**Portable gantry crane, hand-worked, 2 t**

**Who needs it and why**
- Repair shops, machinery movers and small yards that lift a heavy load now and then, where there is no overhead crane.
- They want a gantry crane, complete with lifting gear, that is brought in pieces, put up, wheeled over the load and taken away.
- There is no power supply on site.

**Goals**
- Rated load 2,000 kg. It bears 1.25 times that without yielding.
- Picks up from the floor and lifts by at least 2 m.
- The hanging load can be moved at least 2.4 m along the beam by someone standing on the floor.
- At least 2.6 m clear between the two ends, for a vehicle or machine.
- For tall loads it can be set at least 0.5 m higher, unloaded.

**Putting it up**
- The site's fork lift can lay heavy pieces at up to 2.8 m. From there, two people bring the crane to working height by hand.
- No more than 150 N at each person's hand.
- The beam must stay upright, and must not sink if someone lets go.

**Use**
- No more than 300 N hand pull to lift the rated load.
- The load stays where it is when the hand is taken away.
- Two people push the empty crane in any direction on level concrete.
- A few lifts a day, indoors and in the rain.

**Limits**
- At its normal height it passes a door 4 m wide and 4 m high.
- Whole crane under 1,000 kg, to travel on a small trailer.

**Volume**
- 200 a year.

Processes and suppliers are open.

## Design

**What the load does to the frame**

The rated load is 2,000 × 9.81 = 19.6 kN, and 24.5 kN at proof. Two positions matter. With the hook at mid-beam, the beam bends most. With the hook at the end of its travel, 1,344 mm from the middle of a frame whose legs stand 3,200 mm apart, one end takes (1,600 + 1,344)/3,200 = 92% of it. Two wheels share that. With a quarter of an 870 kg crane, each carries about 11.2 kN, or 13.4 kN at proof.

**Getting the beam above the fork lift's reach**

A hook lift of 2 m, with hoist and trolley above it, puts the beam's underside at 3,090 mm. Fixed A-frames would need it laid there, and the fork lift stops at 2,800. Telescopic masts could lift it, but the whole crane would then depend on sliding joints that resist side pull in bending.

I choose A-frames that fold. Each leg hangs on its own pin, parallel to the beam. With the legs spread to about 45° the underside is near 2,455 mm. Drawing the feet together to 26.5° raises it by about 0.63 m. The working angle also suits the door: the crane is 3.44 m wide over its wheels, while the same legs at 35° would stand about 4.3 m wide.

**Keeping the beam upright on two hinges**

With both legs on one pin, the beam could roll about it. With two pins it could still lean, one leg swinging more than the other. So each leg carries a toothed sector, and the two mesh through a window in the beam's web. Module 10 and 17 teeth give a pitch diameter of 170 mm, the distance between the pins. Both legs must now swing alike. The sectors are 15 mm S355 plate, laser-cut and welded to the hinge tubes.

**Winching the feet together**

At full spread, with the whole weight counted, the rope at each end pulls 2,134 N × 2.42 m / 2.13 m = 2.4 kN. On the drum that is 2,400 × 0.061 = 146 N·m. A 5:1 spur winch with a 300 mm crank would need about 100 N, but would run back when released. A 41:1 worm has a lead angle under 5°, so a friction above about 0.08 holds it. Even at one-third efficiency it needs 146/41/0.3/0.33 = 36 N. It costs about 160 turns of each crank.

The rope is only for raising. A telescopic tie bar joins the feet, and a 20 mm pin through both its pipes takes the spreading force: 11.2 kN × 1.51/2.89 = 5.9 kN, or 9 MPa in double shear. The tie's own stops limit the legs to between 24° and 45°.

**Legs that slide as well**

The lower legs, 101.6 × 5 pipe, slide in 114.3 × 4.5 pipe and pin at four holes 200 mm apart. Fully out, they still have 440 mm inside. The 20 mm lock pins press on the upper pipe's wall with 15,000/(2 × 4.5 × 20) = 83 MPa at proof. A slotted bar on a spring pin keeps a leg from dropping out when its lock pin is drawn. Braces outboard of the legs stiffen the frame along the beam and leave the passage free.

**The beam**

The section is 264 mm deep, with 125 × 12 flanges and an 8 mm web. Bending at proof is 24,525 × 3,200/4 / 431,000 = 46 MPa, so the depth is generous. The flange thickness answers to the trolley wheels. If each wheel's load spreads at 45° towards the web, the local stress is 3F/t² = 3 × 6,131/144 = 128 MPa at proof. An 8 mm flange would reach 287 MPa, above the 235 MPa of mild steel.

**Feet that swivel under load**

A wheel rated at 1,000 kg is too small for 11.2 kN, so I buy 250 mm polyurethane-tyred wheels rated at 1,500 kg. Each fork turns on a needle thrust bearing 135 mm across, with a taper roller bearing below it; a nut draws the two together so that they resist tilting. A drop pin locks the swivel at quarter turns, which is needed while the feet roll inwards.

The same pins hold the crane still. With all four casters in line it could roll with a load on the hook. So before a lift the two front casters are pinned to roll along the beam and the two rear ones across it; the rating plate is to say so, but its lettering isn't in the model yet. Whichever way the crane is pushed, one pair then has to skid. Each pair carries half the weight, (2,000 + 870) × 9.81/2 = 14.1 kN. Even at a friction of 0.2 it holds 2.8 kN, against a hand pull of 300 N. Turning a caster of the empty crane takes about 2,134 × 0.6 × 25/150 = 213 N at the tyre.

**Moving the load along**

The beam is out of reach, so a trolley pushed by hand would have to be dragged by its load. Instead a hand chain turns a pinion between two toothed trolley wheels. Bent tabs on the 10 mm side plates stop against the heads. The two load pins are 42CrMo4, because bending reaches about 329 MPa at proof.

**Lifting 2 t by hand, and holding it**

A worm hoist would hold by itself, but at 40% efficiency the pull would pass 500 N. Spur gears lose little and need a brake. Two falls halve the chain force to 9.8 kN. The 7 mm grade 80 chain then works at 127 MPa, a factor of 6 on breaking; one fall would leave only 3.

Two 4:1 gear stages drive a four-pocket sheave. One turn of the hand wheel takes 480 mm of hand chain and lifts the hook 5.25 mm, a ratio of 91. The pull is 19,620/91.4 = 215 N before friction. Two layshafts share the tooth load.

The hand wheel runs on a steep four-start thread, 16 mm lead on 20 mm. The load screws it against two friction discs and a ratchet, and either of two pawls holds.

The slack chain hangs in a loop from the sheave to a fixed end on the hoist. With 83 links a side the hook would reach the floor even from the raised height, but at full lift the loop would be 0.46 m too long and trail where someone can trip over it. With 57 links a side it ends about 85 mm above the floor.

**Making 200 a year**

This volume suits stock sections and programmed cutting, with no casting tools:
- Plates are laser-cut, with seats reamed afterwards. Side plates are bent at a radius above their thickness.
- Pipes are sawn, coped and jig-drilled, then MIG-welded. Their sliding play, 3.7 mm in the legs, must exceed the pipes' tolerance.
- Pins and axles are turned. Gears are hobbed in standard modules and case-hardened in the hoist.
- Wheel rims and the brake cover are spun from sheet.
- The gear case is milled from aluminium.

Frame parts are painted after welding, with seats and threads masked. Drain holes let water out of the legs.

**Bought parts**

Wheels, rolling bearings, hooks, chains, wire rope with its fittings, linch pins, circlips and fasteners.

**Order of assembly**

Weld and paint the beam with its heads, the legs and the ties. Build the hoist on the bench. With the beam on trestles, mesh the sectors at equal angles and push in the hinge pins. Fit casters and winches to the lower legs, slide these into the upper legs and pin them. Fit ties and ropes. Close the trolley round the flange with the hoist. Winch up, pin the ties, pin the casters crosswise and proof-load.

**Check against the brief**

- *1.25 × 2,000 kg without yielding:* to be tested. The stresses worked out here stay below yield.
- *Lift 2 m from the floor:* met, 2,200 mm, with the hook's seat from 100 to 2,300 mm up.
- *Travel 2.4 m, worked from the floor:* met, 2,688 mm.
- *Clear passage 2.6 m:* met, 2.90 m with the wheels turned inwards and the cranks hanging down.
- *0.5 m higher:* met, about 0.56 m with the legs fully out and the tie pinned to suit. It takes a jack.
- *Beam laid below 2.8 m:* met, 2,455 mm.
- *150 N at the crank:* to be tested; about 40 N expected.
- *Beam upright, no sinking:* by the sectors, whose teeth and welds must still be worked out for a foot that catches; holding of the greased worm to be tested.
- *300 N to lift:* to be tested; 215 N plus friction.
- *Load stays put:* by the brake; to be tested.
- *Two people push it:* to be tested, with the casters first turned by hand.
- *Indoors and in the rain:* not shown. Paint, drains and a brake cover are drawn, but the foot bearings still need seals.
- *4 × 4 m door:* met end-on, 3.49 m wide over the crank grips and 3.36 m high.
- *Under 1,000 kg:* met, about 870 kg. Whether the buyer's trailer takes the 4.08 m beam is still to be asked.

**Weak spots**

The beam still needs a fork lift or hoist to lay it. The wheels have no brakes, so the crane could roll with a load on the hook if someone forgets to pin the casters crosswise. This stays open until wheels with brakes are chosen. The caster trail is only 25 mm, so a standing caster is turned by hand; to push off in every direction without that, the forks need more trail. With the legs fully out, the shorter load chain stops the hook about 0.35 m above the floor, and a low load then needs a longer sling.

design.py (build123d, millimetres) builds the pieces and their assembly, and ends with product, the parts list, where each made piece names the folder of its shop programs. Its other words: bodies: what moves as one, the first standing still; joins: how the copies of a body hold; joints: a tree, each at 0 in the pose drawn; stops: copies that meet at the end of a range; loops: pins that close a linkage; couples: gears, screws, belts and cables; followers: pushed along until they touch; rolls: how it runs on the floor; springs: their two ends; cables: drawn only; order: each copy with the way it comes from, and how far; show: about six seconds of the product at work; along: threaded on before the wire is fixed; carries: the load of its use; yearly: how many are made in a year; spec: the ratings, loads, sizes and flows of such a product. Part 1 of 3:

FILE: design.py
"""Portable self-erecting gantry crane, 2 t: beam, two winched A-frames, geared trolley and hand chain hoist."""
from math import asin, atan, atan2, cos, degrees, hypot, pi, radians, sin, sqrt, tan

from build123d import *


# Turned pieces are lists of (diameter, length) from z = 0 up; pipes are (diameter, wall).
CHAMFER = 0.8
PLATE, THIN = 12, 8

BEAM_L, BEAM_Z, FLANGE_W, FLANGE_T, WEB_H, WEB_T = 4060, 3090, 125, 12, 240, 8
BEAM_H = WEB_H + 2 * FLANGE_T
HEAD_W, HEAD_X, CAP_T, CAP_NOSE, INNER_DROP = 290, 1490, 10, 110, 25
HINGE_Y, HINGE_Z, HINGE_BORE = 85, 3270, 35.5
KEEPER_L, KEEPER_W, KEEPER_LEAN, KEEPER_THREAD = 95, 42, 25, 10
HINGE_PIN, HINGE_NOSE = [(24.8, THIN), (35, 597)], (7, 25)  # the nose finds the far bush
HINGE_BUSH = [(76, 5), (65.8, 35)]
# Gears are (module, teeth, shift, backlash). Toothed sectors couple the two legs of a head through a window in the web, and keep the beam upright
SECTOR_GEAR, SECTOR_TEETH, SECTOR_T, SECTOR_X, SECTOR_AIM, SECTOR_SADDLE, WINDOW = (10, 17, 0, 0.6), 4, 15, 1720, 28, 75, (120, 36)
RATING_PLATE, RATING_AT = (300, 130, 1), (20, 3228)

# Legs: z runs up the leg from its hinge, y points outward
LEG_X, LEG_LEAN = 1600, 26.5
HINGE_PIPE, UPPER_PIPE, LOWER_PIPE, BRACE_PIPE = (76.1, 5), (114.3, 4.5), (101.6, 5), (60.3, 3.6)
HINGE_TUBE_L = BEAM_L / 2 - HEAD_X - PLATE - 2 * HINGE_BUSH[0][1] - 2
UPPER_L, LOWER_TOP = 2740, 1700
BRACE_X, BRACE_LEAN, BRACE_TOP, BRACE_END, BRACE_FOOT_W = 385, 6.5, 25, 2290, 108
RUNG_W, RUNG_PITCH = 65, 395
RUNGS = [(HINGE_PIPE[0] + RUNG_W) / 2 + k * RUNG_PITCH for k in range(6)]
PIN_HOLE, LEG_PIN_AT, LEG_STEP = 20.5, 2620, 200
LEG_HOLES = [LEG_PIN_AT - k * LEG_STEP for k in range(4)]
# A slotted bar on top of the lower leg runs on a spring pin through the upper leg, and stops it just past its first and last hole
LEG_TRAVEL, LEG_OVERRUN = LEG_HOLES[0] - LEG_HOLES[-1], 3
LEG_STOP_W, LEG_STOP_T, LEG_STOP_SLOT, LEG_STOP_END, LEG_STOP_LAP = 36, 6, 14, 20, 50
LEG_STOP_PIN, LEG_STOP_AT = (6, 10, 120), LOWER_TOP - 30
LEG_STOP_Y = sqrt((LOWER_PIPE[0] / 2 - LOWER_PIPE[1]) ** 2 - (LEG_STOP_W / 2) ** 2)  # its edges lie on the pipe's bore
DRAIN_D, DRAIN_AT = 8, 14
LOCK_PIN = [(20, 138), (28, 20), (15.8, 4)]
TIE_PIN = [(20, 112), *LOCK_PIN[1:]]
LINCH_D, LINCH_L, LINCH_HEAD, LINCH_TALL, LINCH_RING, LINCH_WIRE = 4.5, 36, 8.5, 8, 35, 2  # linch pin
LINCH_HOLE, LINCH_GAP = 5, 7  # behind the pipe
HANDLE_T, HANDLE_L, HANDLE_TAIL = 4, 25, 85
LUG_H, LUG_R, LUG_W, ROPE_LUG_AT, TIE_LUG_AT = 70, 45, 120, 2855, 3170
THIMBLE, THIMBLE_AT = (8, 40, 36), 23  # DIN 6899, 20 x 40 inside; its hole lies this much nearer the lug's tip

# Feet and casters
FOOT_Z, FOOT_W, FOOT_T, FOOT_OUT, GUSSET_H = 335, 200, 15, 20, 120
LEG_L = (HINGE_Z - FOOT_Z) / cos(radians(LEG_LEAN))
FOOT_Y = HINGE_Y + LEG_L * sin(radians(LEG_LEAN)) + FOOT_OUT
KINGPIN_WASHER = (21, 44, 8)
KINGPIN = [(20, 32.5), (16.4, 4), (24.98, 22.5), (50, 4), (39.8, FOOT_T)]  # M20
# The nut draws a taper roller bearing against a wide thrust bearing, so that the pair takes the fork's tilting moment
THRUST, THRUST_WASHER = (100, 135, 6), 1  # needle thrust bearing AXK 100135 between two washers AS 100135
TAPER, TAPER_CUP, TAPER_RACE = (25, 47, 15), 11.5, (37.4, 44)  # taper roller bearing 32005
CASTER_D, CASTER_T, CASTER_Z, LOCK_R, LOCK_HOLE = 190, 22, 296, 75, 9
LOCK_HOLES = [(LOCK_R, 0), (0, LOCK_R), (-LOCK_R, 0), (0, -LOCK_R)]
FORK, FORK_END, TRAIL = (90, 40, 6), 76, 25
WHEEL_D, WHEEL_W, WHEEL_HUB, AXLE_D = 250, 80, 90, 25
AXLE = [(36, 8), (24.9, WHEEL_HUB + 2 * FORK[2] - 1), (20, 32)]  # M20
DROP_PIN_D, DROP_PIN_L, DROP_PIN_R, DROP_PIN_BENDS = 8, 32, 12, (60, 255)

# Tie bars: z runs along the pipe from its end bolt
TIE_OUTER, TIE_INNER, TIE_OUTER_L, TIE_INNER_L = (88.9, 3.2), (73, 4), 2240, 2400
# The inner pipe runs in a collar at the mouth and on four strips at its tail; they meet when the tie is out
TIE_COLLAR_BORE, TIE_STRIP, TIE_TAIL = 74.5, (16, 3, 300), 10
TONGUE_L, TONGUE_W, TIE_CAP_D, TIE_PIN_AT, TIE_STEP = 60, 64, 90, 2205, 220
LUG_X = PLATE / 2 + 0.5
LUG_N = sqrt((LOWER_PIPE[0] / 2) ** 2 - LUG_X ** 2) + LUG_H
ROPE_LUG_N = LOWER_PIPE[0] / 2 + LUG_H
TIE_Y = HINGE_Y + TIE_LUG_AT * sin(radians(LEG_LEAN)) - LUG_N * cos(radians(LEG_LEAN))
TIE_Z = HINGE_Z - TIE_LUG_AT * cos(radians(LEG_LEAN)) - LUG_N * sin(radians(LEG_LEAN))
TIE_START = TONGUE_L + CAP_T
TIE_HOLES = [2 * TIE_Y - TIE_PIN_AT + k * TIE_STEP for k in range(-1, 7)]  # all but the first lie inside the outer pipe
TIE_STRIP_AT = TIE_START + TIE_INNER_L - TIE_TAIL - TIE_STRIP[2]
TIE_SPANS = (2 * TIE_START + TIE_INNER_L, TIE_START + TIE_OUTER_L + TIE_STRIP_AT)  # from bolt to bolt, shut and drawn out

WINCH_AT, WINCH_N, WINCH_W, CHEEK_R = 2850, 160, 192, 105
WORM_GEAR, WORM_PD, WORM_X = (4, 41, 0, 0.6), 48, -66
WORM_ANGLE = degrees(asin(WORM_GEAR[0] / WORM_PD))  # under 5 degrees: it holds the load by itself
WORM_LEAD = pi * WORM_GEAR[0] / cos(radians(WORM_ANGLE))
WORM_DROP = (WORM_LEAD * WORM_GEAR[1] / pi + WORM_PD) / 2
WORM = [(36, 28), (WORM_PD + 2 * WORM_GEAR[0], 60), (36, 28)]
WORM_WHEEL = [(50, 13), (2 * WORM_DROP - WORM_PD + 2 * WORM_GEAR[0], 26)]
WORM_PIN_D, WORM_PIN_AT = 6, 14
WORM_TIP, WORM_ROOT = 3, WORM_PD / 2 - 1.2 * WORM_GEAR[0]
SHAFT_D, BUSH_SEAT = 20, 25
BUSH = [(32, 3), (BUSH_SEAT + 0.05, PLATE)]
BAR_W, BAR_T, FRONT_BAR, TOP_BAR = 40, 20, 61.5, 80
REAR_BAR = WINCH_N - LOWER_PIPE[0] / 2 - BAR_T
SLEEVE_PIPE, WORM_SPACER_PIPE = (35, 4.5), (30, 4.5)
WORM_SHAFT = [(19.9, 188), (25, 188), (19.8, CAP_T)]
WORM_SHAFT_OUT = 76  # its tip, from the middle of the worm
CRANK_R, CRANK_W = 300, 38
GRIP = [(19.8, CAP_T), (25, 100)]
DRUM_PIPE, DRUM_D, DRUM_L, DRUM_BOLT_R = UPPER_PIPE, 160, 125, 35
ROPE_D, ROPE_TURNS, ROPE_EYE_L = 8, 15, 190
DRUM_THREAD, DRUM_BOLT_HOLE, ROPE_HOLE_AT, ROPE_HOLES = 8, 9, 25, (10, 20)
DRUM_BOLTS = [(DRUM_BOLT_R, 0), (0, DRUM_BOLT_R), (-DRUM_BOLT_R, 0), (0, -DRUM_BOLT_R)]
DRUM_AXLE = [(28, 4), (19.9, WINCH_W + 2 * THIN + 0.6), (19, 1.3), (19.9, 4)]  # groove for DIN 471 20

# Trolley: x along the beam, y up from the wheel axles, z toward the front
TROLLEY_X, TREAD_D, WHEELBASE, FLANGE_PLAY = 575, 90, 140, 4
TROLLEY_Z = BEAM_Z + FLANGE_T + TREAD_D / 2
TRAVEL_GEAR, TRAVEL_PINION = (2.5, 44, 0, 0.4), (2.5, 17, 0, 0.2)
TROLLEY_WHEEL, TROLLEY_WHEEL_BORE = [(TREAD_D, 26), (115, 12)], [(45, 5.5), (51.99, 16), (54, 16.5)]  # seat for a 6205
PINION_DROP = sqrt((TRAVEL_GEAR[0] * (TRAVEL_GEAR[1] + TRAVEL_PINION[1]) / 2) ** 2 - (WHEELBASE / 2) ** 2)
SIDE_T, SIDE_Z, SIDE_FLAT, SIDE_TOP, BUMPER_H, BUMPER_L, BUMPER_R = 10, 79, 124, 38, 53, 40, 12
STUB_AXLE = [(24.8, SIDE_T), (31, 20), (25.01, 15), (23.9, 1.3), (24.9, 3)]  # 6205 and DIN 471 25
LOAD_PIN_X, LOAD_PIN_Y, LOAD_PIN_HOLE = 45, -95, 25
LOAD_PIN = [(36, 8), (24.8, 2 * (SIDE_Z + SIDE_T) - 2), (20, 32)]  # M20
HANGER_T, HANGER_SEAT, HANGER_SLOT = 15, -197, (68, 34)
HOUSING = [(31.8, SIDE_T), (40, 25)]
TRAVEL_SHAFT, TRAVEL_HEX = [(47.5, 10.2), (19.9, 41.6), (19.7, 31), (12, 21)], 17  # M12
GUIDE, GUIDE_X = (30, 6, 70), 92

# Chains are (wire, pitch, width)
LOAD_CHAIN, HAND_CHAIN, KEEPER_CHAIN = (7, 21, 23.5), (5, 24, 17), (3, 16, 11)
SHEAVE_POCKETS, IDLER_POCKETS, HAND_POCKETS, POCKET_FLARE = 4, 5, 10, 12
FALL_LINKS, SLACK_LINKS, HOIST_HAND_LINKS, TROLLEY_HAND_LINKS = 77, 57, 70, 90  # the slack loop stays off the floor at full lift; its links must be odd in number
HAND_WHEEL = [(66, 11), (162, 7), (133, 6.5), (162, 7)]
# Spun pieces are (thickness, centre hole, radius of the flat, angle of the wall, length of the wall)
WHEEL_RIM = (2, 66.5, 77, 30, 9.5)  # a flared rim on each side leads the chain into the hand wheel
RIVET_D, RIVET_HOLE, RIVET_R = 5, 5.2, 52
RIVETS = [(RIVET_R, 0), (0, RIVET_R), (-RIVET_R, 0), (0, -RIVET_R)]


def link_radii(size, pockets):
    """How far the flat links and the upright links lie from the axis of a pocket wheel."""
    long, short, a = size[1] + size[0], size[1] - size[0], pi / pockets
    return (short + long * cos(a)) / (2 * sin(a)), (long + short * cos(a)) / (2 * sin(a))


# Hoist: x along the beam, y up from the sheave
FLAT_R, UPRIGHT_R = link_radii(LOAD_CHAIN, SHEAVE_POCKETS)
IDLER_FLAT_R, IDLER_UPRIGHT_R = link_radii(LOAD_CHAIN, IDLER_POCKETS)
HAND_R = link_radii(HAND_CHAIN, HAND_POCKETS)[1]
HOOK_X, HOOK_Y, HOOK_SEAT, HOOK_BOWL, YOKE_NECK = UPRIGHT_R + IDLER_FLAT_R, 105, 130, 24, 30
HOIST_Z = TROLLEY_Z + HANGER_SEAT + 1.55 - HOOK_SEAT - HOOK_Y
HOIST_GAP, STAY_Y, STAY_HOLE, STAY_EYE, STAY_BORE = 18, 98, 18, 25, 10.5
STAY = [(17.95, THIN), (24.95, 2 * HOIST_GAP), (17.95, THIN)]
IDLER_AXLE = [STAY[0], (24.99, 2 * HOIST_GAP), STAY[2]]
DEAD_PIN, SLACK_PIN = (HOOK_X + IDLER_UPRIGHT_R, -56.5), (-UPRIGHT_R - 2 * FLAT_R, -77.5)
ANCHOR_L, ANCHOR_W, ANCHOR_SLOT, ANCHOR_HOLE = 28, 2 * HOIST_GAP - 0.4, (7.6, 16), 8  # the slot's width, and its floor from the stay
# The anchor pin passes the narrowest link of EN 818-7 chain 7 x 21, which is 8.4 wide inside
ANCHOR_PIN = [(12, 3), (ANCHOR_HOLE - 0.03, 2 * (HOIST_GAP + THIN) + 1), (6, 0.75), (ANCHOR_HOLE - 0.1, 2)]  # groove for DIN 6799 6
ANCHOR_STAYS = [(x, y + ANCHOR_L) for x, y in (DEAD_PIN, SLACK_PIN)]
BOLTS = [(0, STAY_Y), (0, -STAY_Y)]
STAYS = [BOLTS[0], (HOOK_X, HOOK_Y), *ANCHOR_STAYS, (-28, 47), (28, 47)]  # upper bolt, hook, two chain ends, two chain guides
ROLLER_AXLE, ROLLER = (16, 2.5), (22, 2.5)  # on the lower bolt: the fall runs over it when the empty hoist hangs aslant
DOWELS, DOWEL_D, DOWEL_DEPTH, STRIPPER_Y, STRIPPER_T = [(-30, -62), (30, -62)], 10, 14, -50, 6
DOWEL_SLIP = DOWEL_D + 0.05  # a dowel is pressed into one piece and slips into the other
YOKE_STOP = (HOOK_X + (YOKE_NECK + DOWEL_D) / 2 + 0.3, HOOK_Y + 22)  # the empty hoist rests on it against the hook's holder, and so tips half as far
SHEAVE_BEARING, SNAP_RING = (30, 55, 13), (60.7, 1.12, 3.2)  # ball bearing 6006-2RS NR; its snap ring's outside, thickness and reach from the face
SHEAVE_RACE, SHEAVE_BALLS = 38, (42.5, 7)  # the inner ring's outside; the balls' pitch circle and size
SHEAVE = [(30.01, 13), (36, 1.3), (68, 9.5), (29, 8), (68, 9.5), (36, 1.3), (30.01, 14.2), (29, 32), (23.9, 1.3), (24.9, 2)]
SHEAVE_BORE, SHEAVE_HEX, LAY_HEX = 15, 25, 13
LOAD_GEAR_HEX = SHEAVE_HEX + 0.15  # broached over size, as both hexagons are hardened and not ground; the torque centres the gear
# On layshaft and lay gear a tooth stands on a corner of the hexagon, so that the two layshafts are timed alike and share the load
PINION, WHEEL_GEAR, LAY_X = (1.5, 12, 0.3, 0.15), (1.5, 48, -0.3, 0.15), 45
LOAD_GEAR, LAY_GEAR = [(74.1, 32)], [(74.1, 13)]
LAYSHAFT = [(11.99, 10.5), (21.9, 39.5), (15.1, 13), (11.99, 10)]
GEAR_BEARING, IDLER_BEARING, CUP_GRIP = (12, 16, 10), (25, 32, 20), 0.04  # drawn cup needle bearings HK1210 and HK2520
GEAR_SEAT = GEAR_BEARING[1] - CUP_GRIP
PINION_SHAFT, PINION_SHAFT_Z, PINION_PHASE = [(14.95, 115.6), (21.9, 14.4), (11.99, 10)], -51, 180 / PINION[1]
BRAKE_Z, BRAKE_BORE_L, BRAKE_PIN_D, BRAKE_PIN_AT = -28.1, 24, 5, 6
SHAFT_PIN_AT = BRAKE_Z - BRAKE_PIN_AT - PINION_SHAFT_Z
BRAKE_HUB, BRAKE_HEX = [(30, 10), (66, 6), (29.9, 14), (15.4, 12), (20, 20.5), (15, 5.5), (10, 16.5)], 13  # ends in M10
# Four-start thread Tr20 x 16 P4, right hand: at 16 degrees it cannot lock, so the load always screws the brake shut
BRAKE_LEAD, BRAKE_STARTS, BRAKE_TIP, BRAKE_FLANKS = 16, 4, 1.5, 30
SCREW_ROOT, NUT_BORE, NUT_ROOT, SCREW_FROM, NUT_FROM = 15.5, 16, 20.5, 32, 2  # the last two: where a groove begins on +x
DISC_T, RATCHET_T, BRAKE_RECESS = 3, 6, (31, 5)  # the hand wheel passes over the hub as the discs wear, and stays clear of hub and brake cover until they are renewed at 2 thick
# Backed off, a pin in the hand wheel meets an arm on the hub side on, and wedges nothing
BACK_OFF, STOP_ARM, STOP_PIN, STOP_PIN_R, STOP_PIN_DEPTH = 45, (25, 10, 6), (6, 18), 24, 10
STOP_PIN_AT = Vector(STOP_PIN_R, 0).rotate(Axis.Z, -BACK_OFF - degrees(asin((STOP_ARM[1] + STOP_PIN[0]) / 2 / STOP_PIN_R)))
RATCHET_R, RATCHET_ROOT, RATCHET_TEETH, RATCHET_BORE = 42, 37, 20, 30
PAWL_AT, SPRING_POST_AT, PAWL_HOLE, PAWL_SEAT, POST_SEAT = (-46, 34), (-66, -5), 10, 12, 10
PAWL_TURNS = (36, 216)  # two pawls, each with its own spring; either holds the load
PAWL_PINS, SPRING_POSTS = ([tuple(Vector(at).rotate(Axis.Z, a))[:2] for a in PAWL_TURNS] for at in (PAWL_AT, SPRING_POST_AT))
PAWL_PIN = [(10, 16.5), (12.03, 7), (18, 19.3), (9.8, 7), (8, 1.05), (9.8, 2)]  # M10; groove for DIN 6799 8
SPRING_POST = [(10.03, 9.5), (14, 17.6), (4, 10), (8, 2)]
SPRING_EYE_D, SPRING_EYE_AT = 2.5, (SPRING_POST_AT[0] - PAWL_AT[0], -0.5)
SPRING_D, SPRING_WIRE, SPRING_FREE, SPRING_L = 9, 0.8, 27, 33
BRAKE_COVER, BRAKE_DRAIN = (1.5, 70, 82, 90, 26), 7  # the hub's pin is driven through the drain
CASE_EAR, CASE_T, CASE_ROOM = 16, 8, (40, 53.5)
CASE_STEPS = [(19, 80, 36, 10), (LAY_X, 43, 68, 10)]  # half length, radius, height, edge radius
CASE_SCREWS, CASE_THREAD, CASE_HOLE, CASE_COUNTERBORE = [(-52, 55), (52, 55)], 6, 6.6, (11, 8)
COVER_T, COVER_W, COVER_H, COVER_D, COVER_Z, COVER_R = 2, 186, 220, 60, -101, 3
COVER_CHEEKS, CHEEK_W = (0, 50), 76  # the cheeks of each side face this far above the level
COVER_SPACER = [(16, -COVER_Z - COVER_T - HOIST_GAP - 2 * THIN), (22, THIN)]
BLOCK_R, BLOCK_DROP = 48, 70
IDLER, IDLER_SEAT = [(44, 4), (80, 9.5), (41, 8), (80, 9.5), (44, 4)], IDLER_BEARING[1] - CUP_GRIP

BASE = (Align.CENTER, Align.CENTER, Align.MIN)


# Shared features

def length(steps):
    return sum(h for _, h in steps)


def contour(steps, chamfer=CHAMFER):
    """(radius, z) along a stepped shaft with both ends chamfered; a negative chamfer opens a bore."""
    points = [(d / 2, length(steps[:k + end])) for k, (d, _) in enumerate(steps) for end in (0, 1)]
    (r0, _), (r1, top) = points[0], points[-1]
    return [(r0 - chamfer, 0), (r0, abs(chamfer)), *points[1:-1], (r1, top - abs(chamfer)), (r1 - chamfer, top)]


def turned(steps, bore=0):
    """A stepped round piece; bore is a diameter or a list of steps."""
    bores = bore if isinstance(bore, list) else [(bore, length(steps))]
    with BuildPart() as piece:
        with BuildSketch(Plane.XZ):
            Polygon(*contour(steps), *contour(bores, -0.5)[::-1] if bore else [(0, length(steps)), (0, 0)], align=None)
        revolve(axis=Axis.Z)
    return piece.part


def ring(bore, outside, height):
    with BuildPart() as piece:
        Cylinder(outside / 2, height, align=BASE)
        Hole(bore / 2)
    return piece.part


def pipe(size, start, end, holes=()):
    """A pipe along z, with lock pin holes along y."""
    with BuildPart() as piece:
        with BuildSketch(Plane.XY.offset(start)):
            Circle(size[0] / 2)
            Circle(size[0] / 2 - size[1], mode=Mode.SUBTRACT)
        extrude(amount=end - start)
        for z in holes:
            with Locations((0, 0, z)):
                Cylinder(PIN_HOLE / 2, 2 * size[0], rotation=(90, 0, 0), mode=Mode.SUBTRACT)
    return piece.part


def flat_bar(width, thickness, long):
    with BuildPart() as piece:
        Box(width, thickness, long, align=BASE)
    return piece.part


def circles(d, *places, mode=Mode.SUBTRACT):
    with Locations(*places):
        Circle(d / 2, mode=mode)


def belt(*rounds):
    """The outline drawn tight round circles (x, y, radius), given anticlockwise."""
    with BuildSketch() as outline:
        corners = []
        for (x0, y0, r0), (x1, y1, r1) in zip(rounds, rounds[1:] + rounds[:1]):
            a = atan2(y1 - y0, x1 - x0) - pi / 2 + asin((r0 - r1) / hypot(x1 - x0, y1 - y0))
            corners += [(x0 + r0 * cos(a), y0 + r0 * sin(a)), (x1 + r1 * cos(a), y1 + r1 * sin(a))]
        with BuildLine():
            for k, (x, y, _) in enumerate(rounds):
                side = Line(corners[2 * k], corners[2 * k + 1])
                TangentArc(corners[2 * k], corners[2 * k - 1], tangent=-(side % 0))
        make_face()
    return outline.sketch


def dish_line(size):
    """The middle of a spun wall in the xz plane, from the centre hole outward."""
    thickness, hole, flat, angle, wall = size
    with BuildLine(Plane.XZ) as middle:
        Line((hole / 2, thickness / 2), (flat, thickness / 2))
        bend = JernArc((flat, thickness / 2), (1, 0), 2.5 * thickness, angle)
        PolarLine(bend @ 1, wall, angle)
    return middle.wire()


def dish(size):
    with BuildPart() as piece:
        with BuildSketch(Plane.XZ):
            trace(Plane.XZ.to_local_coords(dish_line(size)), size[0])
        revolve(axis=Axis.Z)
    return piece.part

def helical_groove(root, top, tip, flanks, lead):
    """One right-hand turn of a trapezoidal groove between two radii, from +x at z = 0."""
    wide = tip / 2 + abs(top - root) * tan(radians(flanks / 2))
    with BuildPart() as groove:
        with BuildSketch(Plane.XZ):
            Polygon((root, -tip / 2), (top, -wide), (top, wide), (root, tip / 2), align=None)
        sweep(path=Edge.make_helix(lead, lead, root), is_frenet=True)
    return groove.part

def tooth_gaps(gear, helix=0, arcs=False):
    """The gaps of an involute gear with a tooth on +x; flanks that the laser cuts are arcs."""
    m, z, shift, backlash = gear
    pitch, angle = m * z / 2 / cos(radians(helix)), radians(20)
    base, root, tip = pitch * cos(angle), pitch + m * (shift - 1.25), pitch + m * (shift + 1.1)
    half = pi / 2 / z - (2 * shift * m * tan(angle) - backlash) / (2 * pitch) - (tan(angle) - angle)
    low = max(base, root)
    flank = []
    for r in (low + (tip - low) * (k / 5) ** 1.5 for k in range(6)):
        roll = sqrt(max(r * r / base ** 2 - 1, 0))
        flank.append(Vector(r, 0).rotate(Axis.Z, degrees(half + roll - atan(roll))))
    foot = flank[0] * (root / low)
    with BuildSketch() as gap:
        with BuildLine():
            ThreePointArc(flank[0], flank[3], flank[5]) if arcs else Spline(*flank)
            Polyline(flank[-1], (tip + m, 0))
            Polyline((foot.X, 0), foot, *flank[:1] * (low > root))
            mirror(about=Plane.XZ)
        make_face()
    return [gap.face().rotate(Axis.Z, (k + 0.5) * 360 / z) for k in range(z)]


def cut_teeth(gear, start, end):
    extrude([Pos(0, 0, start) * gap for gap in tooth_gaps(gear)], end - start, dir=(0, 0, 1), mode=Mode.SUBTRACT)


def hexagon(across, start, end, outside=0):
    """What is cut away for a hexagon hole, or round a hexagon shank."""
    with BuildPart() as waste:
        with BuildSketch(Plane.XY.offset(start)):
            if outside:
                Circle(outside)
            RegularPolygon(across / 2, 6, major_radius=False, mode=Mode.SUBTRACT if outside else Mode.ADD)
        extrude(amount=end - start)
    return waste.part


def pocket(size, pockets):
    """The seat of one flat link, on +x; the teeth between the seats drive the chain."""
    (wire, pitch, _), flare = size, radians(180 / pockets + POCKET_FLARE)
    floor, deep = link_radii(size, pockets)[0] - wire / 2 - 0.1, 3 * wire
    half = (pitch + wire) / 2 + (wire / 2 + 0.2 - (wire / 2 + 0.1) * sin(flare)) / cos(flare)
    wide = half + deep * tan(flare)
    with BuildSketch() as seat:
        Polygon((floor, -half), (floor + deep, -wide), (floor + deep, wide), (floor, half), align=None)
        fillet(seat.vertices().group_by(Axis.X)[0], wire / 2 + 0.7)
    return seat.face()


def cut_pockets(size, pockets, start, end):
    seats = [Pos(0, 0, start) * Rot(0, 0, (k + 0.5) * 360 / pockets) * pocket(size, pockets) for k in range(pockets)]
    for seat in seats:
        extrude(seat, end - start, dir=(0, 0, 1), mode=Mode.SUBTRACT)


# Beam and heads

def make_beam_flange():
    return flat_bar(FLANGE_W, FLANGE_T, BEAM_L)


def make_beam_web():
    with BuildPart() as web:
        with BuildSketch():
            Rectangle(BEAM_L, WEB_H)
            with Locations(*[(e * SECTOR_X, HINGE_Z - BEAM_Z - BEAM_H / 2) for e in (-1, 1)]):
                SlotOverall(*WINDOW, rotation=90, mode=Mode.SUBTRACT)
        extrude(amount=WEB_T)
    return web.part


KEEPER_SCREWS = [(s * (HINGE_Y - KEEPER_L * sin(radians(KEEPER_LEAN))), HINGE_Z - BEAM_Z - KEEPER_L * cos(radians(KEEPER_LEAN))) for s in (-1, 1)]


def make_end_plate():
    with BuildPart() as plate:
        with BuildSketch() as outline:
            Rectangle(HEAD_W, BEAM_H + CAP_T, align=(Align.CENTER, Align.MIN))
            fillet(outline.vertices().group_by(Axis.Y)[0], 12)
            circles(HINGE_BORE, *[(s * HINGE_Y, HINGE_Z - BEAM_Z) for s in (-1, 1)])
            circles(KEEPER_THREAD, *KEEPER_SCREWS)  # M10
        extrude(amount=PLATE)
    return plate.part


def make_inner_plate():
    web, flange, under = WEB_T / 2, FLANGE_W / 2 + 0.5, BEAM_H - FLANGE_T - 0.5
    with BuildPart() as plate:
        with BuildSketch() as outline:
            Polygon((0.5, -INNER_DROP), (HEAD_W / 2, -INNER_DROP), (HEAD_W / 2, BEAM_H), (flange, BEAM_H), (flange, under), (web, under),
                    (web, FLANGE_T + 0.5), (flange, FLANGE_T + 0.5), (flange, -0.5), (0.5, -0.5), align=None)
            fillet(outline.vertices().group_by(Axis.Y)[0].sort_by(Axis.X)[-1], 12)
            circles(HINGE_BORE, (HINGE_Y, HINGE_Z - BEAM_Z))
        extrude(amount=PLATE)
    return plate.part


def make_head_cap():
    half = [(HEAD_X - CAP_NOSE, FLANGE_W / 2), (HEAD_X, HEAD_W / 2), (BEAM_L / 2, HEAD_W / 2)]
    with BuildPart() as cap:
        with BuildSketch():
            Polygon(*[(x - HEAD_X, -y) for x, y in half], *[(x - HEAD_X, y) for x, y in half[::-1]], align=None)
        extrude(amount=CAP_T)
    return cap.part


def make_rating_plate():
    with BuildPart() as plate:
        with BuildSketch():
            RectangleRounded(*RATING_PLATE[:2], 4)
        extrude(amount=RATING_PLATE[2])
    return plate.part


def make_hinge_pin():
    r, top = HINGE_PIN[1][0] / 2, length(HINGE_PIN)
    with BuildPart() as pin:
        add(turned(HINGE_PIN))
        with BuildSketch(Plane.XZ):
            Polygon((r - HINGE_NOSE[0], top), (r, top - HINGE_NOSE[1]), (r, top), align=None)
        revolve(axis=Axis.Z, mode=Mode.SUBTRACT)
    return pin.part


def strap(long, width, thickness, first, second):
    with BuildPart() as piece:
        with BuildSketch():
            with Locations((long / 2, 0)):
                SlotCenterToCenter(long, width)
            circles(first, (0, 0))
            circles(second, (long, 0))
        extrude(amount=thickness)
    return piece.part


def make_keeper():
    return strap(KEEPER_L, KEEPER_W, THIN, 25, 11)


# Legs

def make_hinge_tube():
    return pipe(HINGE_PIPE, 0, HINGE_TUBE_L)


def make_hinge_bush():
    return turned(HINGE_BUSH, HINGE_BORE)


def make_upper_leg():
    with BuildPart() as leg:
        add(pipe(UPPER_PIPE, -UPPER_L, 0, [-LEG_PIN_AT]))
        Cylinder(HINGE_PIPE[0] / 2, 200, rotation=(0, 90, 0), mode=Mode.SUBTRACT)  # coped to the hinge tube
        with Locations(Plane.XZ * Pos(0, -LEG_STOP_AT)):
            Hole(LEG_STOP_PIN[1] / 2)
    return leg.part


BRACE_L = BRACE_END / cos(radians(BRACE_LEAN))


def make_brace():
    with BuildPart() as brace:
        add(pipe(BRACE_PIPE, -BRACE_L - 10, -BRACE_TOP))
        Cylinder(HINGE_PIPE[0] / 2, 200, rotation=(0, 90 - BRACE_LEAN, 0), mode=Mode.SUBTRACT)  # coped to the hinge tube
        split(bisect_by=Plane(Pos(0, 0, -BRACE_L) * Rot(0, -BRACE_LEAN, 0)))
    return brace.part


def brace_offset(down):
    return BRACE_X - down * tan(radians(BRACE_LEAN))


def rung_length(k):
    return brace_offset(RUNGS[k]) - BRACE_PIPE[0] / 2 / cos(radians(BRACE_LEAN)) - UPPER_PIPE[0] / 2


def make_rung(k):
    with BuildPart() as rung:
        Box(RUNG_W, PLATE, rung_length(k) + 10, align=BASE)
        split(bisect_by=Plane(Pos(0, 0, rung_length(k)) * Rot(0, BRACE_LEAN, 0)), keep=Keep.BOTTOM)
    return rung.part


def make_sector():
    module, teeth = SECTOR_GEAR[:2]
    pitch_r, end = module * teeth / 2, SECTOR_TEETH * 180 / teeth
    half = [Vector(r, 0).rotate(Axis.Z, a) for r, a in ((HINGE_PIPE[0] / 2, SECTOR_SADDLE), (pitch_r - module, end), (2 * pitch_r, end))]
    with BuildPart() as sector:
        with BuildSketch():
            Polygon((0, 0), *[(p.X, -p.Y) for p in half], *half[::-1], align=None)
            Circle(pitch_r + module, mode=Mode.INTERSECT)
            Circle(HINGE_PIPE[0] / 2, mode=Mode.SUBTRACT)
            add([gap.rotate(Axis.Z, 180 / teeth) for gap in tooth_gaps(SECTOR_GEAR, arcs=True)], mode=Mode.SUBTRACT)
        extrude(amount=SECTOR_T)
    return sector.part


def make_brace_foot():
    with BuildPart() as plate:
        with BuildSketch():
            with Locations((28, 0)):
                Rectangle(brace_offset(BRACE_END) - 28, BRACE_FOOT_W, align=(Align.MIN, Align.CENTER))
            circles(BRACE_FOOT_W, (brace_offset(BRACE_END), 0), mode=Mode.ADD)
            circles(UPPER_PIPE[0], (0, 0))
            circles(10, (brace_offset(BRACE_END), 0))  # drain
        extrude(amount=THIN)
    return plate.part


def make_lower_leg():
    with BuildPart() as leg:
        add(pipe(LOWER_PIPE, -LEG_L - 50, -LOWER_TOP, [-z for z in LEG_HOLES]))
        split(bisect_by=Plane(Pos(0, 0, -LEG_L) * Rot(-LEG_LEAN, 0, 0)))
        with Locations(Plane.YZ * Pos(0, DRAIN_AT - LEG_L)):
            Hole(DRAIN_D / 2)
    return leg.part


def make_leg_stop():
    """Its origin is the spring pin, with the leg in its first hole."""
    slot, foot = LEG_TRAVEL + 2 * LEG_OVERRUN + LEG_STOP_PIN[1], LOWER_TOP + LEG_STOP_LAP - LEG_STOP_AT
    with BuildPart() as bar:
        with BuildSketch() as outline:
            with Locations((0, -foot)):
                Rectangle(LEG_STOP_W, foot + (LEG_TRAVEL + slot) / 2 + LEG_STOP_END, align=(Align.CENTER, Align.MIN))
            fillet(outline.vertices().group_by(Axis.Y)[-1], 12)
            with Locations((0, LEG_TRAVEL / 2)):
                SlotOverall(slot, LEG_STOP_SLOT, rotation=90, mode=Mode.SUBTRACT)
        extrude(amount=LEG_STOP_T)
    return bar.part


def make_lug(hole_at=0):
    with BuildPart() as lug:
        with BuildSketch():
            add(belt((0, 0, LUG_R), (LUG_H - 4, 4 - LUG_W / 2, 4), (LUG_H - 4, LUG_W / 2 - 4, 4)))
            circles(PIN_HOLE, (-hole_at, 0))
        extrude(amount=PLATE)
    return lug.part


def make_rope_lug():
    return make_lug(THIMBLE_AT)


def linch_at(steps, through):
    """How far a pin's cross hole lies from its tip, when it goes through that pipe."""
    return steps[0][1] - through[0] - LINCH_GAP


def drilled_pin(steps, through):
    with BuildPart() as pin:
        add(turned(steps))
        with Locations(Plane.XZ * Pos(0, linch_at(steps, through))):
            Hole(LINCH_HOLE / 2)
    return pin.part


def make_lock_pin():
    return drilled_pin(LOCK_PIN, UPPER_PIPE)


def make_tie_pin():
    return drilled_pin(TIE_PIN, TIE_OUTER)


def make_pin_handle():
    with BuildPart() as handle:
        with BuildSketch():
            add(belt((-HANDLE_TAIL, 0, 7.5), (0, 0, 20), (HANDLE_L, 0, 14), (0, 0, 20)))
            circles(16, (0, 0))
            circles(7, (-HANDLE_TAIL, 0))
        extrude(amount=HANDLE_T)
    return handle.part


# Feet and casters

THRUST_SEAT = (THRUST[0] - 1, THRUST[1] + 1, THRUST_WASHER)
THRUST_Z = FOOT_Z - FOOT_T + THRUST_WASHER - THRUST[2]
TAPER_Z = CASTER_Z + TAPER_CUP
CASTER_BORES = [(TAPER[1] - 0.02, TAPER_CUP), (TAPER[1] - 6, THRUST_Z - TAPER_Z), (THRUST[1] + 0.5, CASTER_Z + CASTER_T - THRUST_Z)]


def foot_blank():
    with BuildPart() as plate:
        with BuildSketch():
            RectangleRounded(FOOT_W, FOOT_W, 8)
            circles(40, (0, 0))
            circles(LOCK_HOLE, (0, LOCK_R))
        extrude(amount=FOOT_T)
    return plate.part


def make_foot_plate():
    with BuildPart() as plate:
        add(foot_blank())
        add(ring(*THRUST_SEAT), mode=Mode.SUBTRACT)
    return plate.part


def gusset_plane(sx, sy):
    """The plane through the leg's axis and a corner of the foot plate, the way to that corner, and the leg's direction in the plane."""
    corner = Vector(sx * (FOOT_W / 2 - 7), FOOT_OUT + sy * (FOOT_W / 2 - 7), 0)
    up = Vector(0, 0, 1).rotate(Axis.X, LEG_LEAN)
    plane = Plane((0, -FOOT_OUT, FOOT_Z), corner, corner.cross(up))
    return plane, corner.length, Vector(up.dot(plane.x_dir), up.dot(plane.y_dir))


def make_gusset(sy):
    plane, reach, up = gusset_plane(1, sy)
    lift = THIN / 2 * abs(plane.z_dir.Z / plane.y_dir.Z)
    heel = Vector((LOWER_PIPE[0] / 2 + lift * up.X) / up.Y, lift)
    with BuildPart() as gusset:
        with BuildSketch():
            Polygon(heel, (reach, lift), (reach, lift + 6), heel + up * (GUSSET_H if sy > 0 else 0.6 * GUSSET_H), align=None)
        extrude(amount=THIN)
    return gusset.part


def make_kingpin():
    return turned(KINGPIN)


def make_caster_plate():
    with BuildPart() as plate:
        add(turned([(CASTER_D, CASTER_T)], CASTER_BORES))
        with Locations(*LOCK_HOLES):
            Hole(LOCK_HOLE / 2)  # for the swivel lock
    return plate.part


def make_fork_cheek():
    wide, deep, wall = FORK
    with BuildPart() as cheek:
        with BuildSketch(Plane.XY.offset(FORK_END)):
            Rectangle(wide, deep, align=(Align.CENTER, Align.MIN))
            with Locations((0, wall)):
                Rectangle(wide - 2 * wall, deep, align=(Align.CENTER, Align.MIN), mode=Mode.SUBTRACT)
        extrude(amount=CASTER_Z - FORK_END)
        with Locations(Plane.XZ * Pos(0, WHEEL_D / 2)):
            Hole(AXLE_D / 2)
    return cheek.part


def make_fork_foot():
    return flat_bar(FORK[1], FORK[2], FORK[0])


def make_wheel_axle():
    return turned(AXLE)


def make_swivel_pin():
    with BuildPart() as pin:
        with BuildLine() as wire:
            Line((0, -DROP_PIN_L), (0, 0))
            neck = JernArc((0, 0), (0, 1), DROP_PIN_R, -DROP_PIN_BENDS[0])
            JernArc(neck @ 1, neck % 1, DROP_PIN_R, DROP_PIN_BENDS[1])
        with BuildSketch(Plane.XZ.offset(DROP_PIN_L)):
            Circle(DROP_PIN_D / 2)
        sweep(path=wire.line)
    return pin.part


# Tie bars

def make_outer_tie():
    return pipe(TIE_OUTER, TIE_START, TIE_START + TIE_OUTER_L, [TIE_PIN_AT])


def make_inner_tie():
    return pipe(TIE_INNER, TIE_START, TIE_START + TIE_INNER_L, TIE_HOLES)


def make_tie_collar():
    return ring(TIE_COLLAR_BORE, TIE_CAP_D, CAP_T)


def make_tie_strip():
    return flat_bar(*TIE_STRIP)


def make_tie_cap():
    with BuildPart() as cap:
        Cylinder(TIE_CAP_D / 2, CAP_T, align=BASE)
    return cap.part


def make_tie_tongue():
    with BuildPart() as tongue:
        with BuildSketch():
            Circle(TONGUE_W / 2)
            Rectangle(TONGUE_L, TONGUE_W, align=(Align.MIN, Align.CENTER))
            circles(PIN_HOLE, (0, 0))
        extrude(amount=PLATE)
    return tongue.part


# Worm winches

def make_winch_cheek():
    back, low = REAR_BAR + BAR_T - 2, -WORM_DROP - BAR_W / 2 + 2
    with BuildPart() as cheek:
        with BuildSketch():
            add(belt((0, 0, CHEEK_R), (-90, low, 8), (back, low, 8), (back, TOP_BAR + BAR_W / 2, 8)))
            circles(SHAFT_D, (0, 0))
        extrude(amount=THIN)
    return cheek.part


def make_worm_bearer():
    with BuildPart() as bar:
        Box(WINCH_W, BAR_W, BAR_T, align=BASE)
        with Locations((WORM_X, 0)):
            Hole(BUSH_SEAT / 2)
    return bar.part


def make_winch_stay():
    return flat_bar(BAR_W, BAR_T, WINCH_W)


def make_bush():
    return turned(BUSH, SHAFT_D)


def make_worm():
    groove = helical_groove(WORM_ROOT, WORM[1][0] / 2 + 0.5, WORM_TIP, 40, WORM_LEAD)
    with BuildPart() as worm:
        add(turned(WORM, SHAFT_D))
        for k in range(-4, 3):
            add(Pos(0, 0, length(WORM) / 2 + (k + 0.5) * WORM_LEAD) * groove, mode=Mode.SUBTRACT)
        with Locations(Plane.YZ * Pos(0, WORM_PIN_AT)):
            Hole(WORM_PIN_D / 2)
    return worm.part


WORM_SHAFT_PIN_AT = WORM_SHAFT_OUT - length(WORM) / 2 + WORM_PIN_AT


def make_worm_shaft():
    with BuildPart() as shaft:
        add(turned(WORM_SHAFT))
        with Locations(Plane.YZ * Pos(0, WORM_SHAFT_PIN_AT)):
            Hole(WORM_PIN_D / 2)
    return shaft.part


WORM_SPACER_L = REAR_BAR - FRONT_BAR - 0.5


def make_worm_spacer():
    return pipe(WORM_SPACER_PIPE, 0, WORM_SPACER_L)


def make_crank_arm():
    return strap(CRANK_R, CRANK_W, CAP_T, SHAFT_D, SHAFT_D)


def make_crank_grip():
    return turned(GRIP)


def make_worm_wheel():
    (_, hub), (_, face) = WORM_WHEEL
    twist = degrees(face * tan(radians(WORM_ANGLE)) / (WORM_DROP - WORM_PD / 2))
    gaps = [Pos(0, 0, hub) * Rot(0, 0, -twist / 2) * gap for gap in tooth_gaps(WORM_GEAR, WORM_ANGLE)]
    with BuildPart() as wheel:
        add(turned(WORM_WHEEL, BUSH_SEAT))
        add([Solid.extrude_linear_with_rotation(gap, (0, 0, hub), (0, 0, face), twist) for gap in gaps], mode=Mode.SUBTRACT)
        with Locations(*DRUM_BOLTS):
            Hole(DRUM_BOLT_HOLE / 2)
    return wheel.part


def make_drum_flange():
    with BuildPart() as flange:
        Cylinder(DRUM_D / 2, CAP_T, align=BASE)
        Hole(BUSH_SEAT / 2)
        with Locations(*DRUM_BOLTS):
            Hole(DRUM_THREAD / 2)  # M8
    return flange.part


def make_drum_barrel():
    with BuildPart() as barrel:
        add(pipe(DRUM_PIPE, 0, DRUM_L))
        for side, d in zip((1, -1), ROPE_HOLES):  # the rope's ferrule is drawn in by the wide hole and seats behind the narrow one
            with Locations((0, 0, ROPE_HOLE_AT)):
                Cylinder(d / 2, DRUM_PIPE[0], align=BASE, rotation=(90 * side, 0, 0), mode=Mode.SUBTRACT)
    return barrel.part


def make_drum_axle():
    return turned(DRUM_AXLE)


# Trolley

def side_outline(reach):
    """The side plate in the flat, with its bumper tabs out to reach."""
    half = [(62, -130), (116, -45), (116, SIDE_TOP - BUMPER_H), (reach, SIDE_TOP - BUMPER_H), (reach, SIDE_TOP)]
    with BuildSketch() as outline:
        Polygon(*half, *[(-x, y) for x, y in half[::-1]], align=None)
        fillet(outline.vertices().filter_by_position(Axis.Y, -130, -45), 20)
        circles(25, (-WHEELBASE / 2, 0), (WHEELBASE / 2, 0))
        circles(LOAD_PIN_HOLE, (-LOAD_PIN_X, LOAD_PIN_Y), (LOAD_PIN_X, LOAD_PIN_Y))
    return outline.sketch


def rear_outline(reach):
    with BuildSketch() as outline:
        add(side_outline(reach))
        circles(32, (0, -PINION_DROP))  # for the pinion housing
    return outline.sketch


def side_plate(outline):
    with BuildPart() as plate:
        with BuildSketch(Plane.XZ.offset(-SIDE_TOP)):
            with BuildLine():
                bend = JernArc((SIDE_FLAT, SIDE_T / 2), (1, 0), BUMPER_R + SIDE_T / 2, -90)
                Line(bend @ 1, bend @ 1 + Vector(0, -BUMPER_L))
            trace(line_width=SIDE_T)
        extrude(amount=BUMPER_H)
        mirror(about=Plane.YZ)
        extrude(outline(SIDE_FLAT), SIDE_T, dir=(0, 0, 1))
    return plate.part


def make_front_side_plate():
    return side_plate(side_outline)


def make_rear_side_plate():
    return side_plate(rear_outline)


def make_stub_axle():
    return turned(STUB_AXLE)


def make_plain_wheel():
    return turned(TROLLEY_WHEEL, TROLLEY_WHEEL_BORE)


def make_toothed_wheel():
    with BuildPart() as wheel:
        add(make_plain_wheel())
        cut_teeth(TRAVEL_GEAR, TROLLEY_WHEEL[0][1], length(TROLLEY_WHEEL))
    return wheel.part

def make_load_pin():
    return turned(LOAD_PIN)

SLEEVE_L = SIDE_Z - HANGER_T / 2


def make_sleeve():
    return pipe(SLEEVE_PIPE, 0, SLEEVE_L)


def make_hanger():
    with BuildPart() as hanger:
        with BuildSketch():
            add(belt((LOAD_PIN_X, LOAD_PIN_Y, 28), (-LOAD_PIN_X, LOAD_PIN_Y, 28), (0, HANGER_SEAT + HANGER_SLOT[1] / 2, 41)))
            circles(LOAD_PIN_HOLE, (-LOAD_PIN_X, LOAD_PIN_Y), (LOAD_PIN_X, LOAD_PIN_Y))
            with Locations((0, HANGER_SEAT + HANGER_SLOT[0] / 2)):
                SlotOverall(*HANGER_SLOT, rotation=90, mode=Mode.SUBTRACT)
        extrude(amount=HANGER_T)
    return hanger.part


def make_pinion_housing():
    return turned(HOUSING, BUSH_SEAT)


def make_travel_pinion():
    with BuildPart() as shaft:
        add(turned(TRAVEL_SHAFT))
        cut_teeth(TRAVEL_PINION, 0, TRAVEL_SHAFT[0][1])
        add(hexagon(TRAVEL_HEX - 0.1, length(TRAVEL_SHAFT[:2]), length(TRAVEL_SHAFT[:3]), 20), mode=Mode.SUBTRACT)
    return shaft.part


def hand_wheel(bore):
    with BuildPart() as wheel:
        add(turned(HAND_WHEEL, bore))
        cut_pockets(HAND_CHAIN, HAND_POCKETS, HAND_WHEEL[0][1], length(HAND_WHEEL))
        with Locations(*RIVETS):
            Hole(RIVET_HOLE / 2)
    return wheel.part


def make_wheel_rim():
    with BuildPart() as rim:
        add(dish(WHEEL_RIM))
        with Locations(*RIVETS):
            Hole(RIVET_HOLE / 2)
    return rim.part


def make_travel_wheel():
    with BuildPart() as wheel:
        add(hand_wheel(TRAVEL_HEX))
        add(hexagon(TRAVEL_HEX, 0, length(HAND_WHEEL)), mode=Mode.SUBTRACT)
    return wheel.part


def make_chain_guide():
    return flat_bar(*GUIDE)


# Hoist

def hoist_plate(holes):
    with BuildPart() as plate:
        with BuildSketch():
            add(belt((*DEAD_PIN, 16), (*ANCHOR_STAYS[0], 22), (*YOKE_STOP, 12), (*BOLTS[0], 20), (-CASE_STEPS[0][0], 0, CASE_STEPS[0][1]),
                     (*ANCHOR_STAYS[1], 22), (*SLACK_PIN, 14), (*BOLTS[1], 18)))
            circles(ANCHOR_HOLE + 0.2, DEAD_PIN, SLACK_PIN)
            circles(STAY_BORE, BOLTS[1])
            with Locations((0, STRIPPER_Y)):
                Rectangle(STRIPPER_T + 0.4, 16.4, mode=Mode.SUBTRACT)
            for d, places in holes.items():
                circles(d, *places)
        extrude(amount=THIN)
    return plate.part


# The sheave's outer rings stand still under the load: they are a push fit (H7), and their snap rings locate them between the plates
PLATE_SEATS = {SHEAVE_BEARING[1] + 0.02: [(0, 0)], STAY_HOLE: STAYS}
GEAR_PLATE_SEATS = PLATE_SEATS | {GEAR_SEAT: [(-LAY_X, 0), (LAY_X, 0)], DOWEL_D - 0.02: DOWELS, DOWEL_SLIP: [YOKE_STOP]}
BRAKE_PLATE_SEATS = PLATE_SEATS | {PAWL_SEAT: PAWL_PINS, POST_SEAT: SPRING_POSTS, DOWEL_D - 0.02: [YOKE_STOP]}


def make_gear_plate():
    return hoist_plate(GEAR_PLATE_SEATS | {CASE_THREAD: CASE_SCREWS})  # M6


def make_brake_plate():
    return hoist_plate(BRAKE_PLATE_SEATS)


def make_stay():
    return turned(STAY, STAY_BORE)


def make_roller_axle():
    return pipe(ROLLER_AXLE, 0, 2 * HOIST_GAP)


def make_chain_roller():
    return pipe(ROLLER, 0, 2 * HOIST_GAP - 1)


def make_stripper():
    half = [(HOIST_GAP - 0.2, -14), (HOIST_GAP - 0.2, -8), (HOIST_GAP + 7, -8), (HOIST_GAP + 7, 8), (HOIST_GAP - 0.2, 8), (HOIST_GAP - 0.2, 14), (3.3, 14), (3.3, -STRIPPER_Y - SHEAVE[3][0] / 2 - 1)]
    with BuildPart() as stripper:
        with BuildSketch():
            Polygon(*half, *[(-x, y) for x, y in half[::-1]], align=None)
        extrude(amount=STRIPPER_T)
    return stripper.part


def anchor_outline():
    return belt((0, 0, 21), (0, -ANCHOR_L, 9.5))


def make_anchor_link():
    """A fork that holds its pin close on both sides of the chain's end link."""
    with BuildPart() as link:
        with BuildSketch():
            add(anchor_outline())
            circles(STAY_EYE, (0, 0))
            circles(ANCHOR_HOLE, (0, -ANCHOR_L))
        extrude(amount=ANCHOR_W)
        with Locations((0, -ANCHOR_SLOT[1], ANCHOR_W / 2)):
            Box(2 * ANCHOR_L, ANCHOR_L, ANCHOR_SLOT[0], align=(Align.CENTER, Align.MAX, Align.CENTER), mode=Mode.SUBTRACT)
    return link.part


def make_anchor_pin():
    return turned(ANCHOR_PIN)


def make_load_sheave():
    with BuildPart() as sheave:
        add(turned(SHEAVE, SHEAVE_BORE))
        cut_pockets(LOAD_CHAIN, SHEAVE_POCKETS, length(SHEAVE[:2]), length(SHEAVE[:5]))
        add(hexagon(SHEAVE_HEX - 0.1, length(SHEAVE[:7]), length(SHEAVE[:8]), 20), mode=Mode.SUBTRACT)
    return sheave.part


def hoist_gear(blank, across):
    with BuildPart() as gear:
        add(turned(blank, across))
        cut_teeth(WHEEL_GEAR, 0, length(blank))
        add(hexagon(across, 0, length(blank)), mode=Mode.SUBTRACT)
    return gear.part


def make_load_gear():
    return hoist_gear(LOAD_GEAR, LOAD_GEAR_HEX)


def make_lay_gear():
    return hoist_gear(LAY_GEAR, LAY_HEX)


def make_layshaft():
    with BuildPart() as shaft:
        add(turned(LAYSHAFT))
        cut_teeth(PINION, length(LAYSHAFT[:1]), length(LAYSHAFT[:2]))
        add(hexagon(LAY_HEX - 0.1, length(LAYSHAFT[:2]), length(LAYSHAFT[:3]), 20), mode=Mode.SUBTRACT)
    return shaft.part


def make_pinion_shaft():
    with BuildPart() as shaft:
        add(turned(PINION_SHAFT))
        cut_teeth(PINION, length(PINION_SHAFT[:1]), length(PINION_SHAFT[:2]))
        with Locations(Rot(0, 0, -PINION_PHASE) * Plane.XZ.location * Pos(0, SHAFT_PIN_AT)):
            Hole(BRAKE_PIN_D / 2)
    return shaft.part


def case_flange():
    half, r = CASE_STEPS[0][:2]
    return belt((half, 0, r), (0, STAY_Y, CASE_EAR), (-half, 0, r), (0, -STAY_Y, CASE_EAR))


def make_gear_case():
    with BuildPart() as case:
        extrude(case_flange(), CASE_T, dir=(0, 0, 1))
        for half, r, height, edge in CASE_STEPS:
            with BuildSketch():
                SlotCenterToCenter(2 * half, 2 * r)
            extrude(amount=height)
            fillet(case.faces().sort_by(Axis.Z)[-1].edges(), edge)
        with BuildSketch():
            SlotCenterToCenter(2 * LAY_X, 2 * CASE_ROOM[0])
        extrude(amount=CASE_ROOM[1], mode=Mode.SUBTRACT)
        with GridLocations(LAY_X, 0, 3, 1):
            Cylinder(GEAR_SEAT / 2, CASE_ROOM[1] + GEAR_BEARING[2] + 1, align=BASE, mode=Mode.SUBTRACT)
        with Locations(*DOWELS):
            Cylinder(DOWEL_SLIP / 2, DOWEL_DEPTH, align=BASE, mode=Mode.SUBTRACT)
        with Locations(*BOLTS):
            Hole(STAY_BORE / 2)
        with Locations(*[(x, y, CASE_STEPS[0][2]) for x, y in CASE_SCREWS]):
            CounterBoreHole(CASE_HOLE / 2, CASE_COUNTERBORE[0] / 2, CASE_COUNTERBORE[1])
    return case.part


def cut_brake_thread(root, crest, start):
    groove = helical_groove(root / 2, crest / 2, BRAKE_TIP, BRAKE_FLANKS, BRAKE_LEAD)
    for k in range(2 * BRAKE_STARTS):
        add(Pos(0, 0, start + k // BRAKE_STARTS * BRAKE_LEAD) * Rot(0, 0, k * 360 / BRAKE_STARTS) * groove, mode=Mode.SUBTRACT)


def make_brake_hub():
    with BuildPart() as hub:
        add(turned(BRAKE_HUB))
        cut_brake_thread(SCREW_ROOT, BRAKE_HUB[4][0] + 1, SCREW_FROM)
        add(hexagon(BRAKE_HEX - 0.1, length(BRAKE_HUB[:5]), length(BRAKE_HUB[:6]), 20), mode=Mode.SUBTRACT)
        Cylinder(SHEAVE_BORE / 2, BRAKE_BORE_L, align=BASE, mode=Mode.SUBTRACT)
        with Locations(Plane.XZ * Pos(0, BRAKE_PIN_AT)):
            Hole(BRAKE_PIN_D / 2)
    return hub.part


def make_stop_arm():
    boss, wide, thickness = STOP_ARM
    with BuildPart() as arm:
        with BuildSketch():
            Circle(boss / 2)
            Rectangle(STOP_PIN_R + wide / 2, wide, align=(Align.MIN, Align.CENTER))
            RegularPolygon(BRAKE_HEX / 2 + 0.1, 6, major_radius=False, mode=Mode.SUBTRACT)
        extrude(amount=thickness)
    return arm.part


COVER_HOLES = {PAWL_SEAT + 0.5: PAWL_PINS, POST_SEAT + 0.5: SPRING_POSTS}
BRAKE_DRAIN_AT = BRAKE_PIN_AT - BRAKE_Z - HOIST_GAP - THIN


def make_brake_cover():
    """It lies turned over about y, so that its holes are mirrored."""
    with BuildPart() as cover:
        add(dish(BRAKE_COVER))
        for d, places in COVER_HOLES.items():
            with Locations(*[(-x, y) for x, y in places]):
                Hole(d / 2)
        with Locations((0, 0, BRAKE_DRAIN_AT)):
            Cylinder(BRAKE_DRAIN / 2, STAY_Y, align=BASE, rotation=(90, 0, 0), mode=Mode.SUBTRACT)
    return cover.part


def make_friction_disc():
    return ring(RATCHET_BORE + 0.2, BRAKE_HUB[1][0], DISC_T)


def make_ratchet():
    corners = [Vector(r, 0).rotate(Axis.Z, k * 360 / RATCHET_TEETH + a) for k in range(RATCHET_TEETH) for r, a in ((RATCHET_ROOT, 0), (RATCHET_R, 0), (RATCHET_R, 2))]
    with BuildPart() as ratchet:
        with BuildSketch():
            Polygon(*corners, align=None)
            circles(RATCHET_BORE + 0.2, (0, 0))
        extrude(amount=RATCHET_T)
    return ratchet.part


def make_pawl():
    tip, tail = (-RATCHET_ROOT - 0.3 - PAWL_AT[0], 0.25 - PAWL_AT[1]), SPRING_EYE_AT[0] - 4
    with BuildPart() as pawl:
        with BuildSketch():
            Circle(10)
            Polygon((-2, 0), (-9, 0), (1, tip[1]), tip, align=None)
            Polygon((0, -4), (0, 5), (tail, 3), (tail, -4), align=None)
            circles(SPRING_EYE_D, SPRING_EYE_AT)
            circles(PAWL_HOLE, (0, 0))
        extrude(amount=RATCHET_T)
    return pawl.part


def make_pawl_pin():
    return turned(PAWL_PIN)


def make_spring_post():
    return turned(SPRING_POST)


def make_pawl_spring():
    return ring(SPRING_D - 2 * SPRING_WIRE, SPRING_D, SPRING_L)
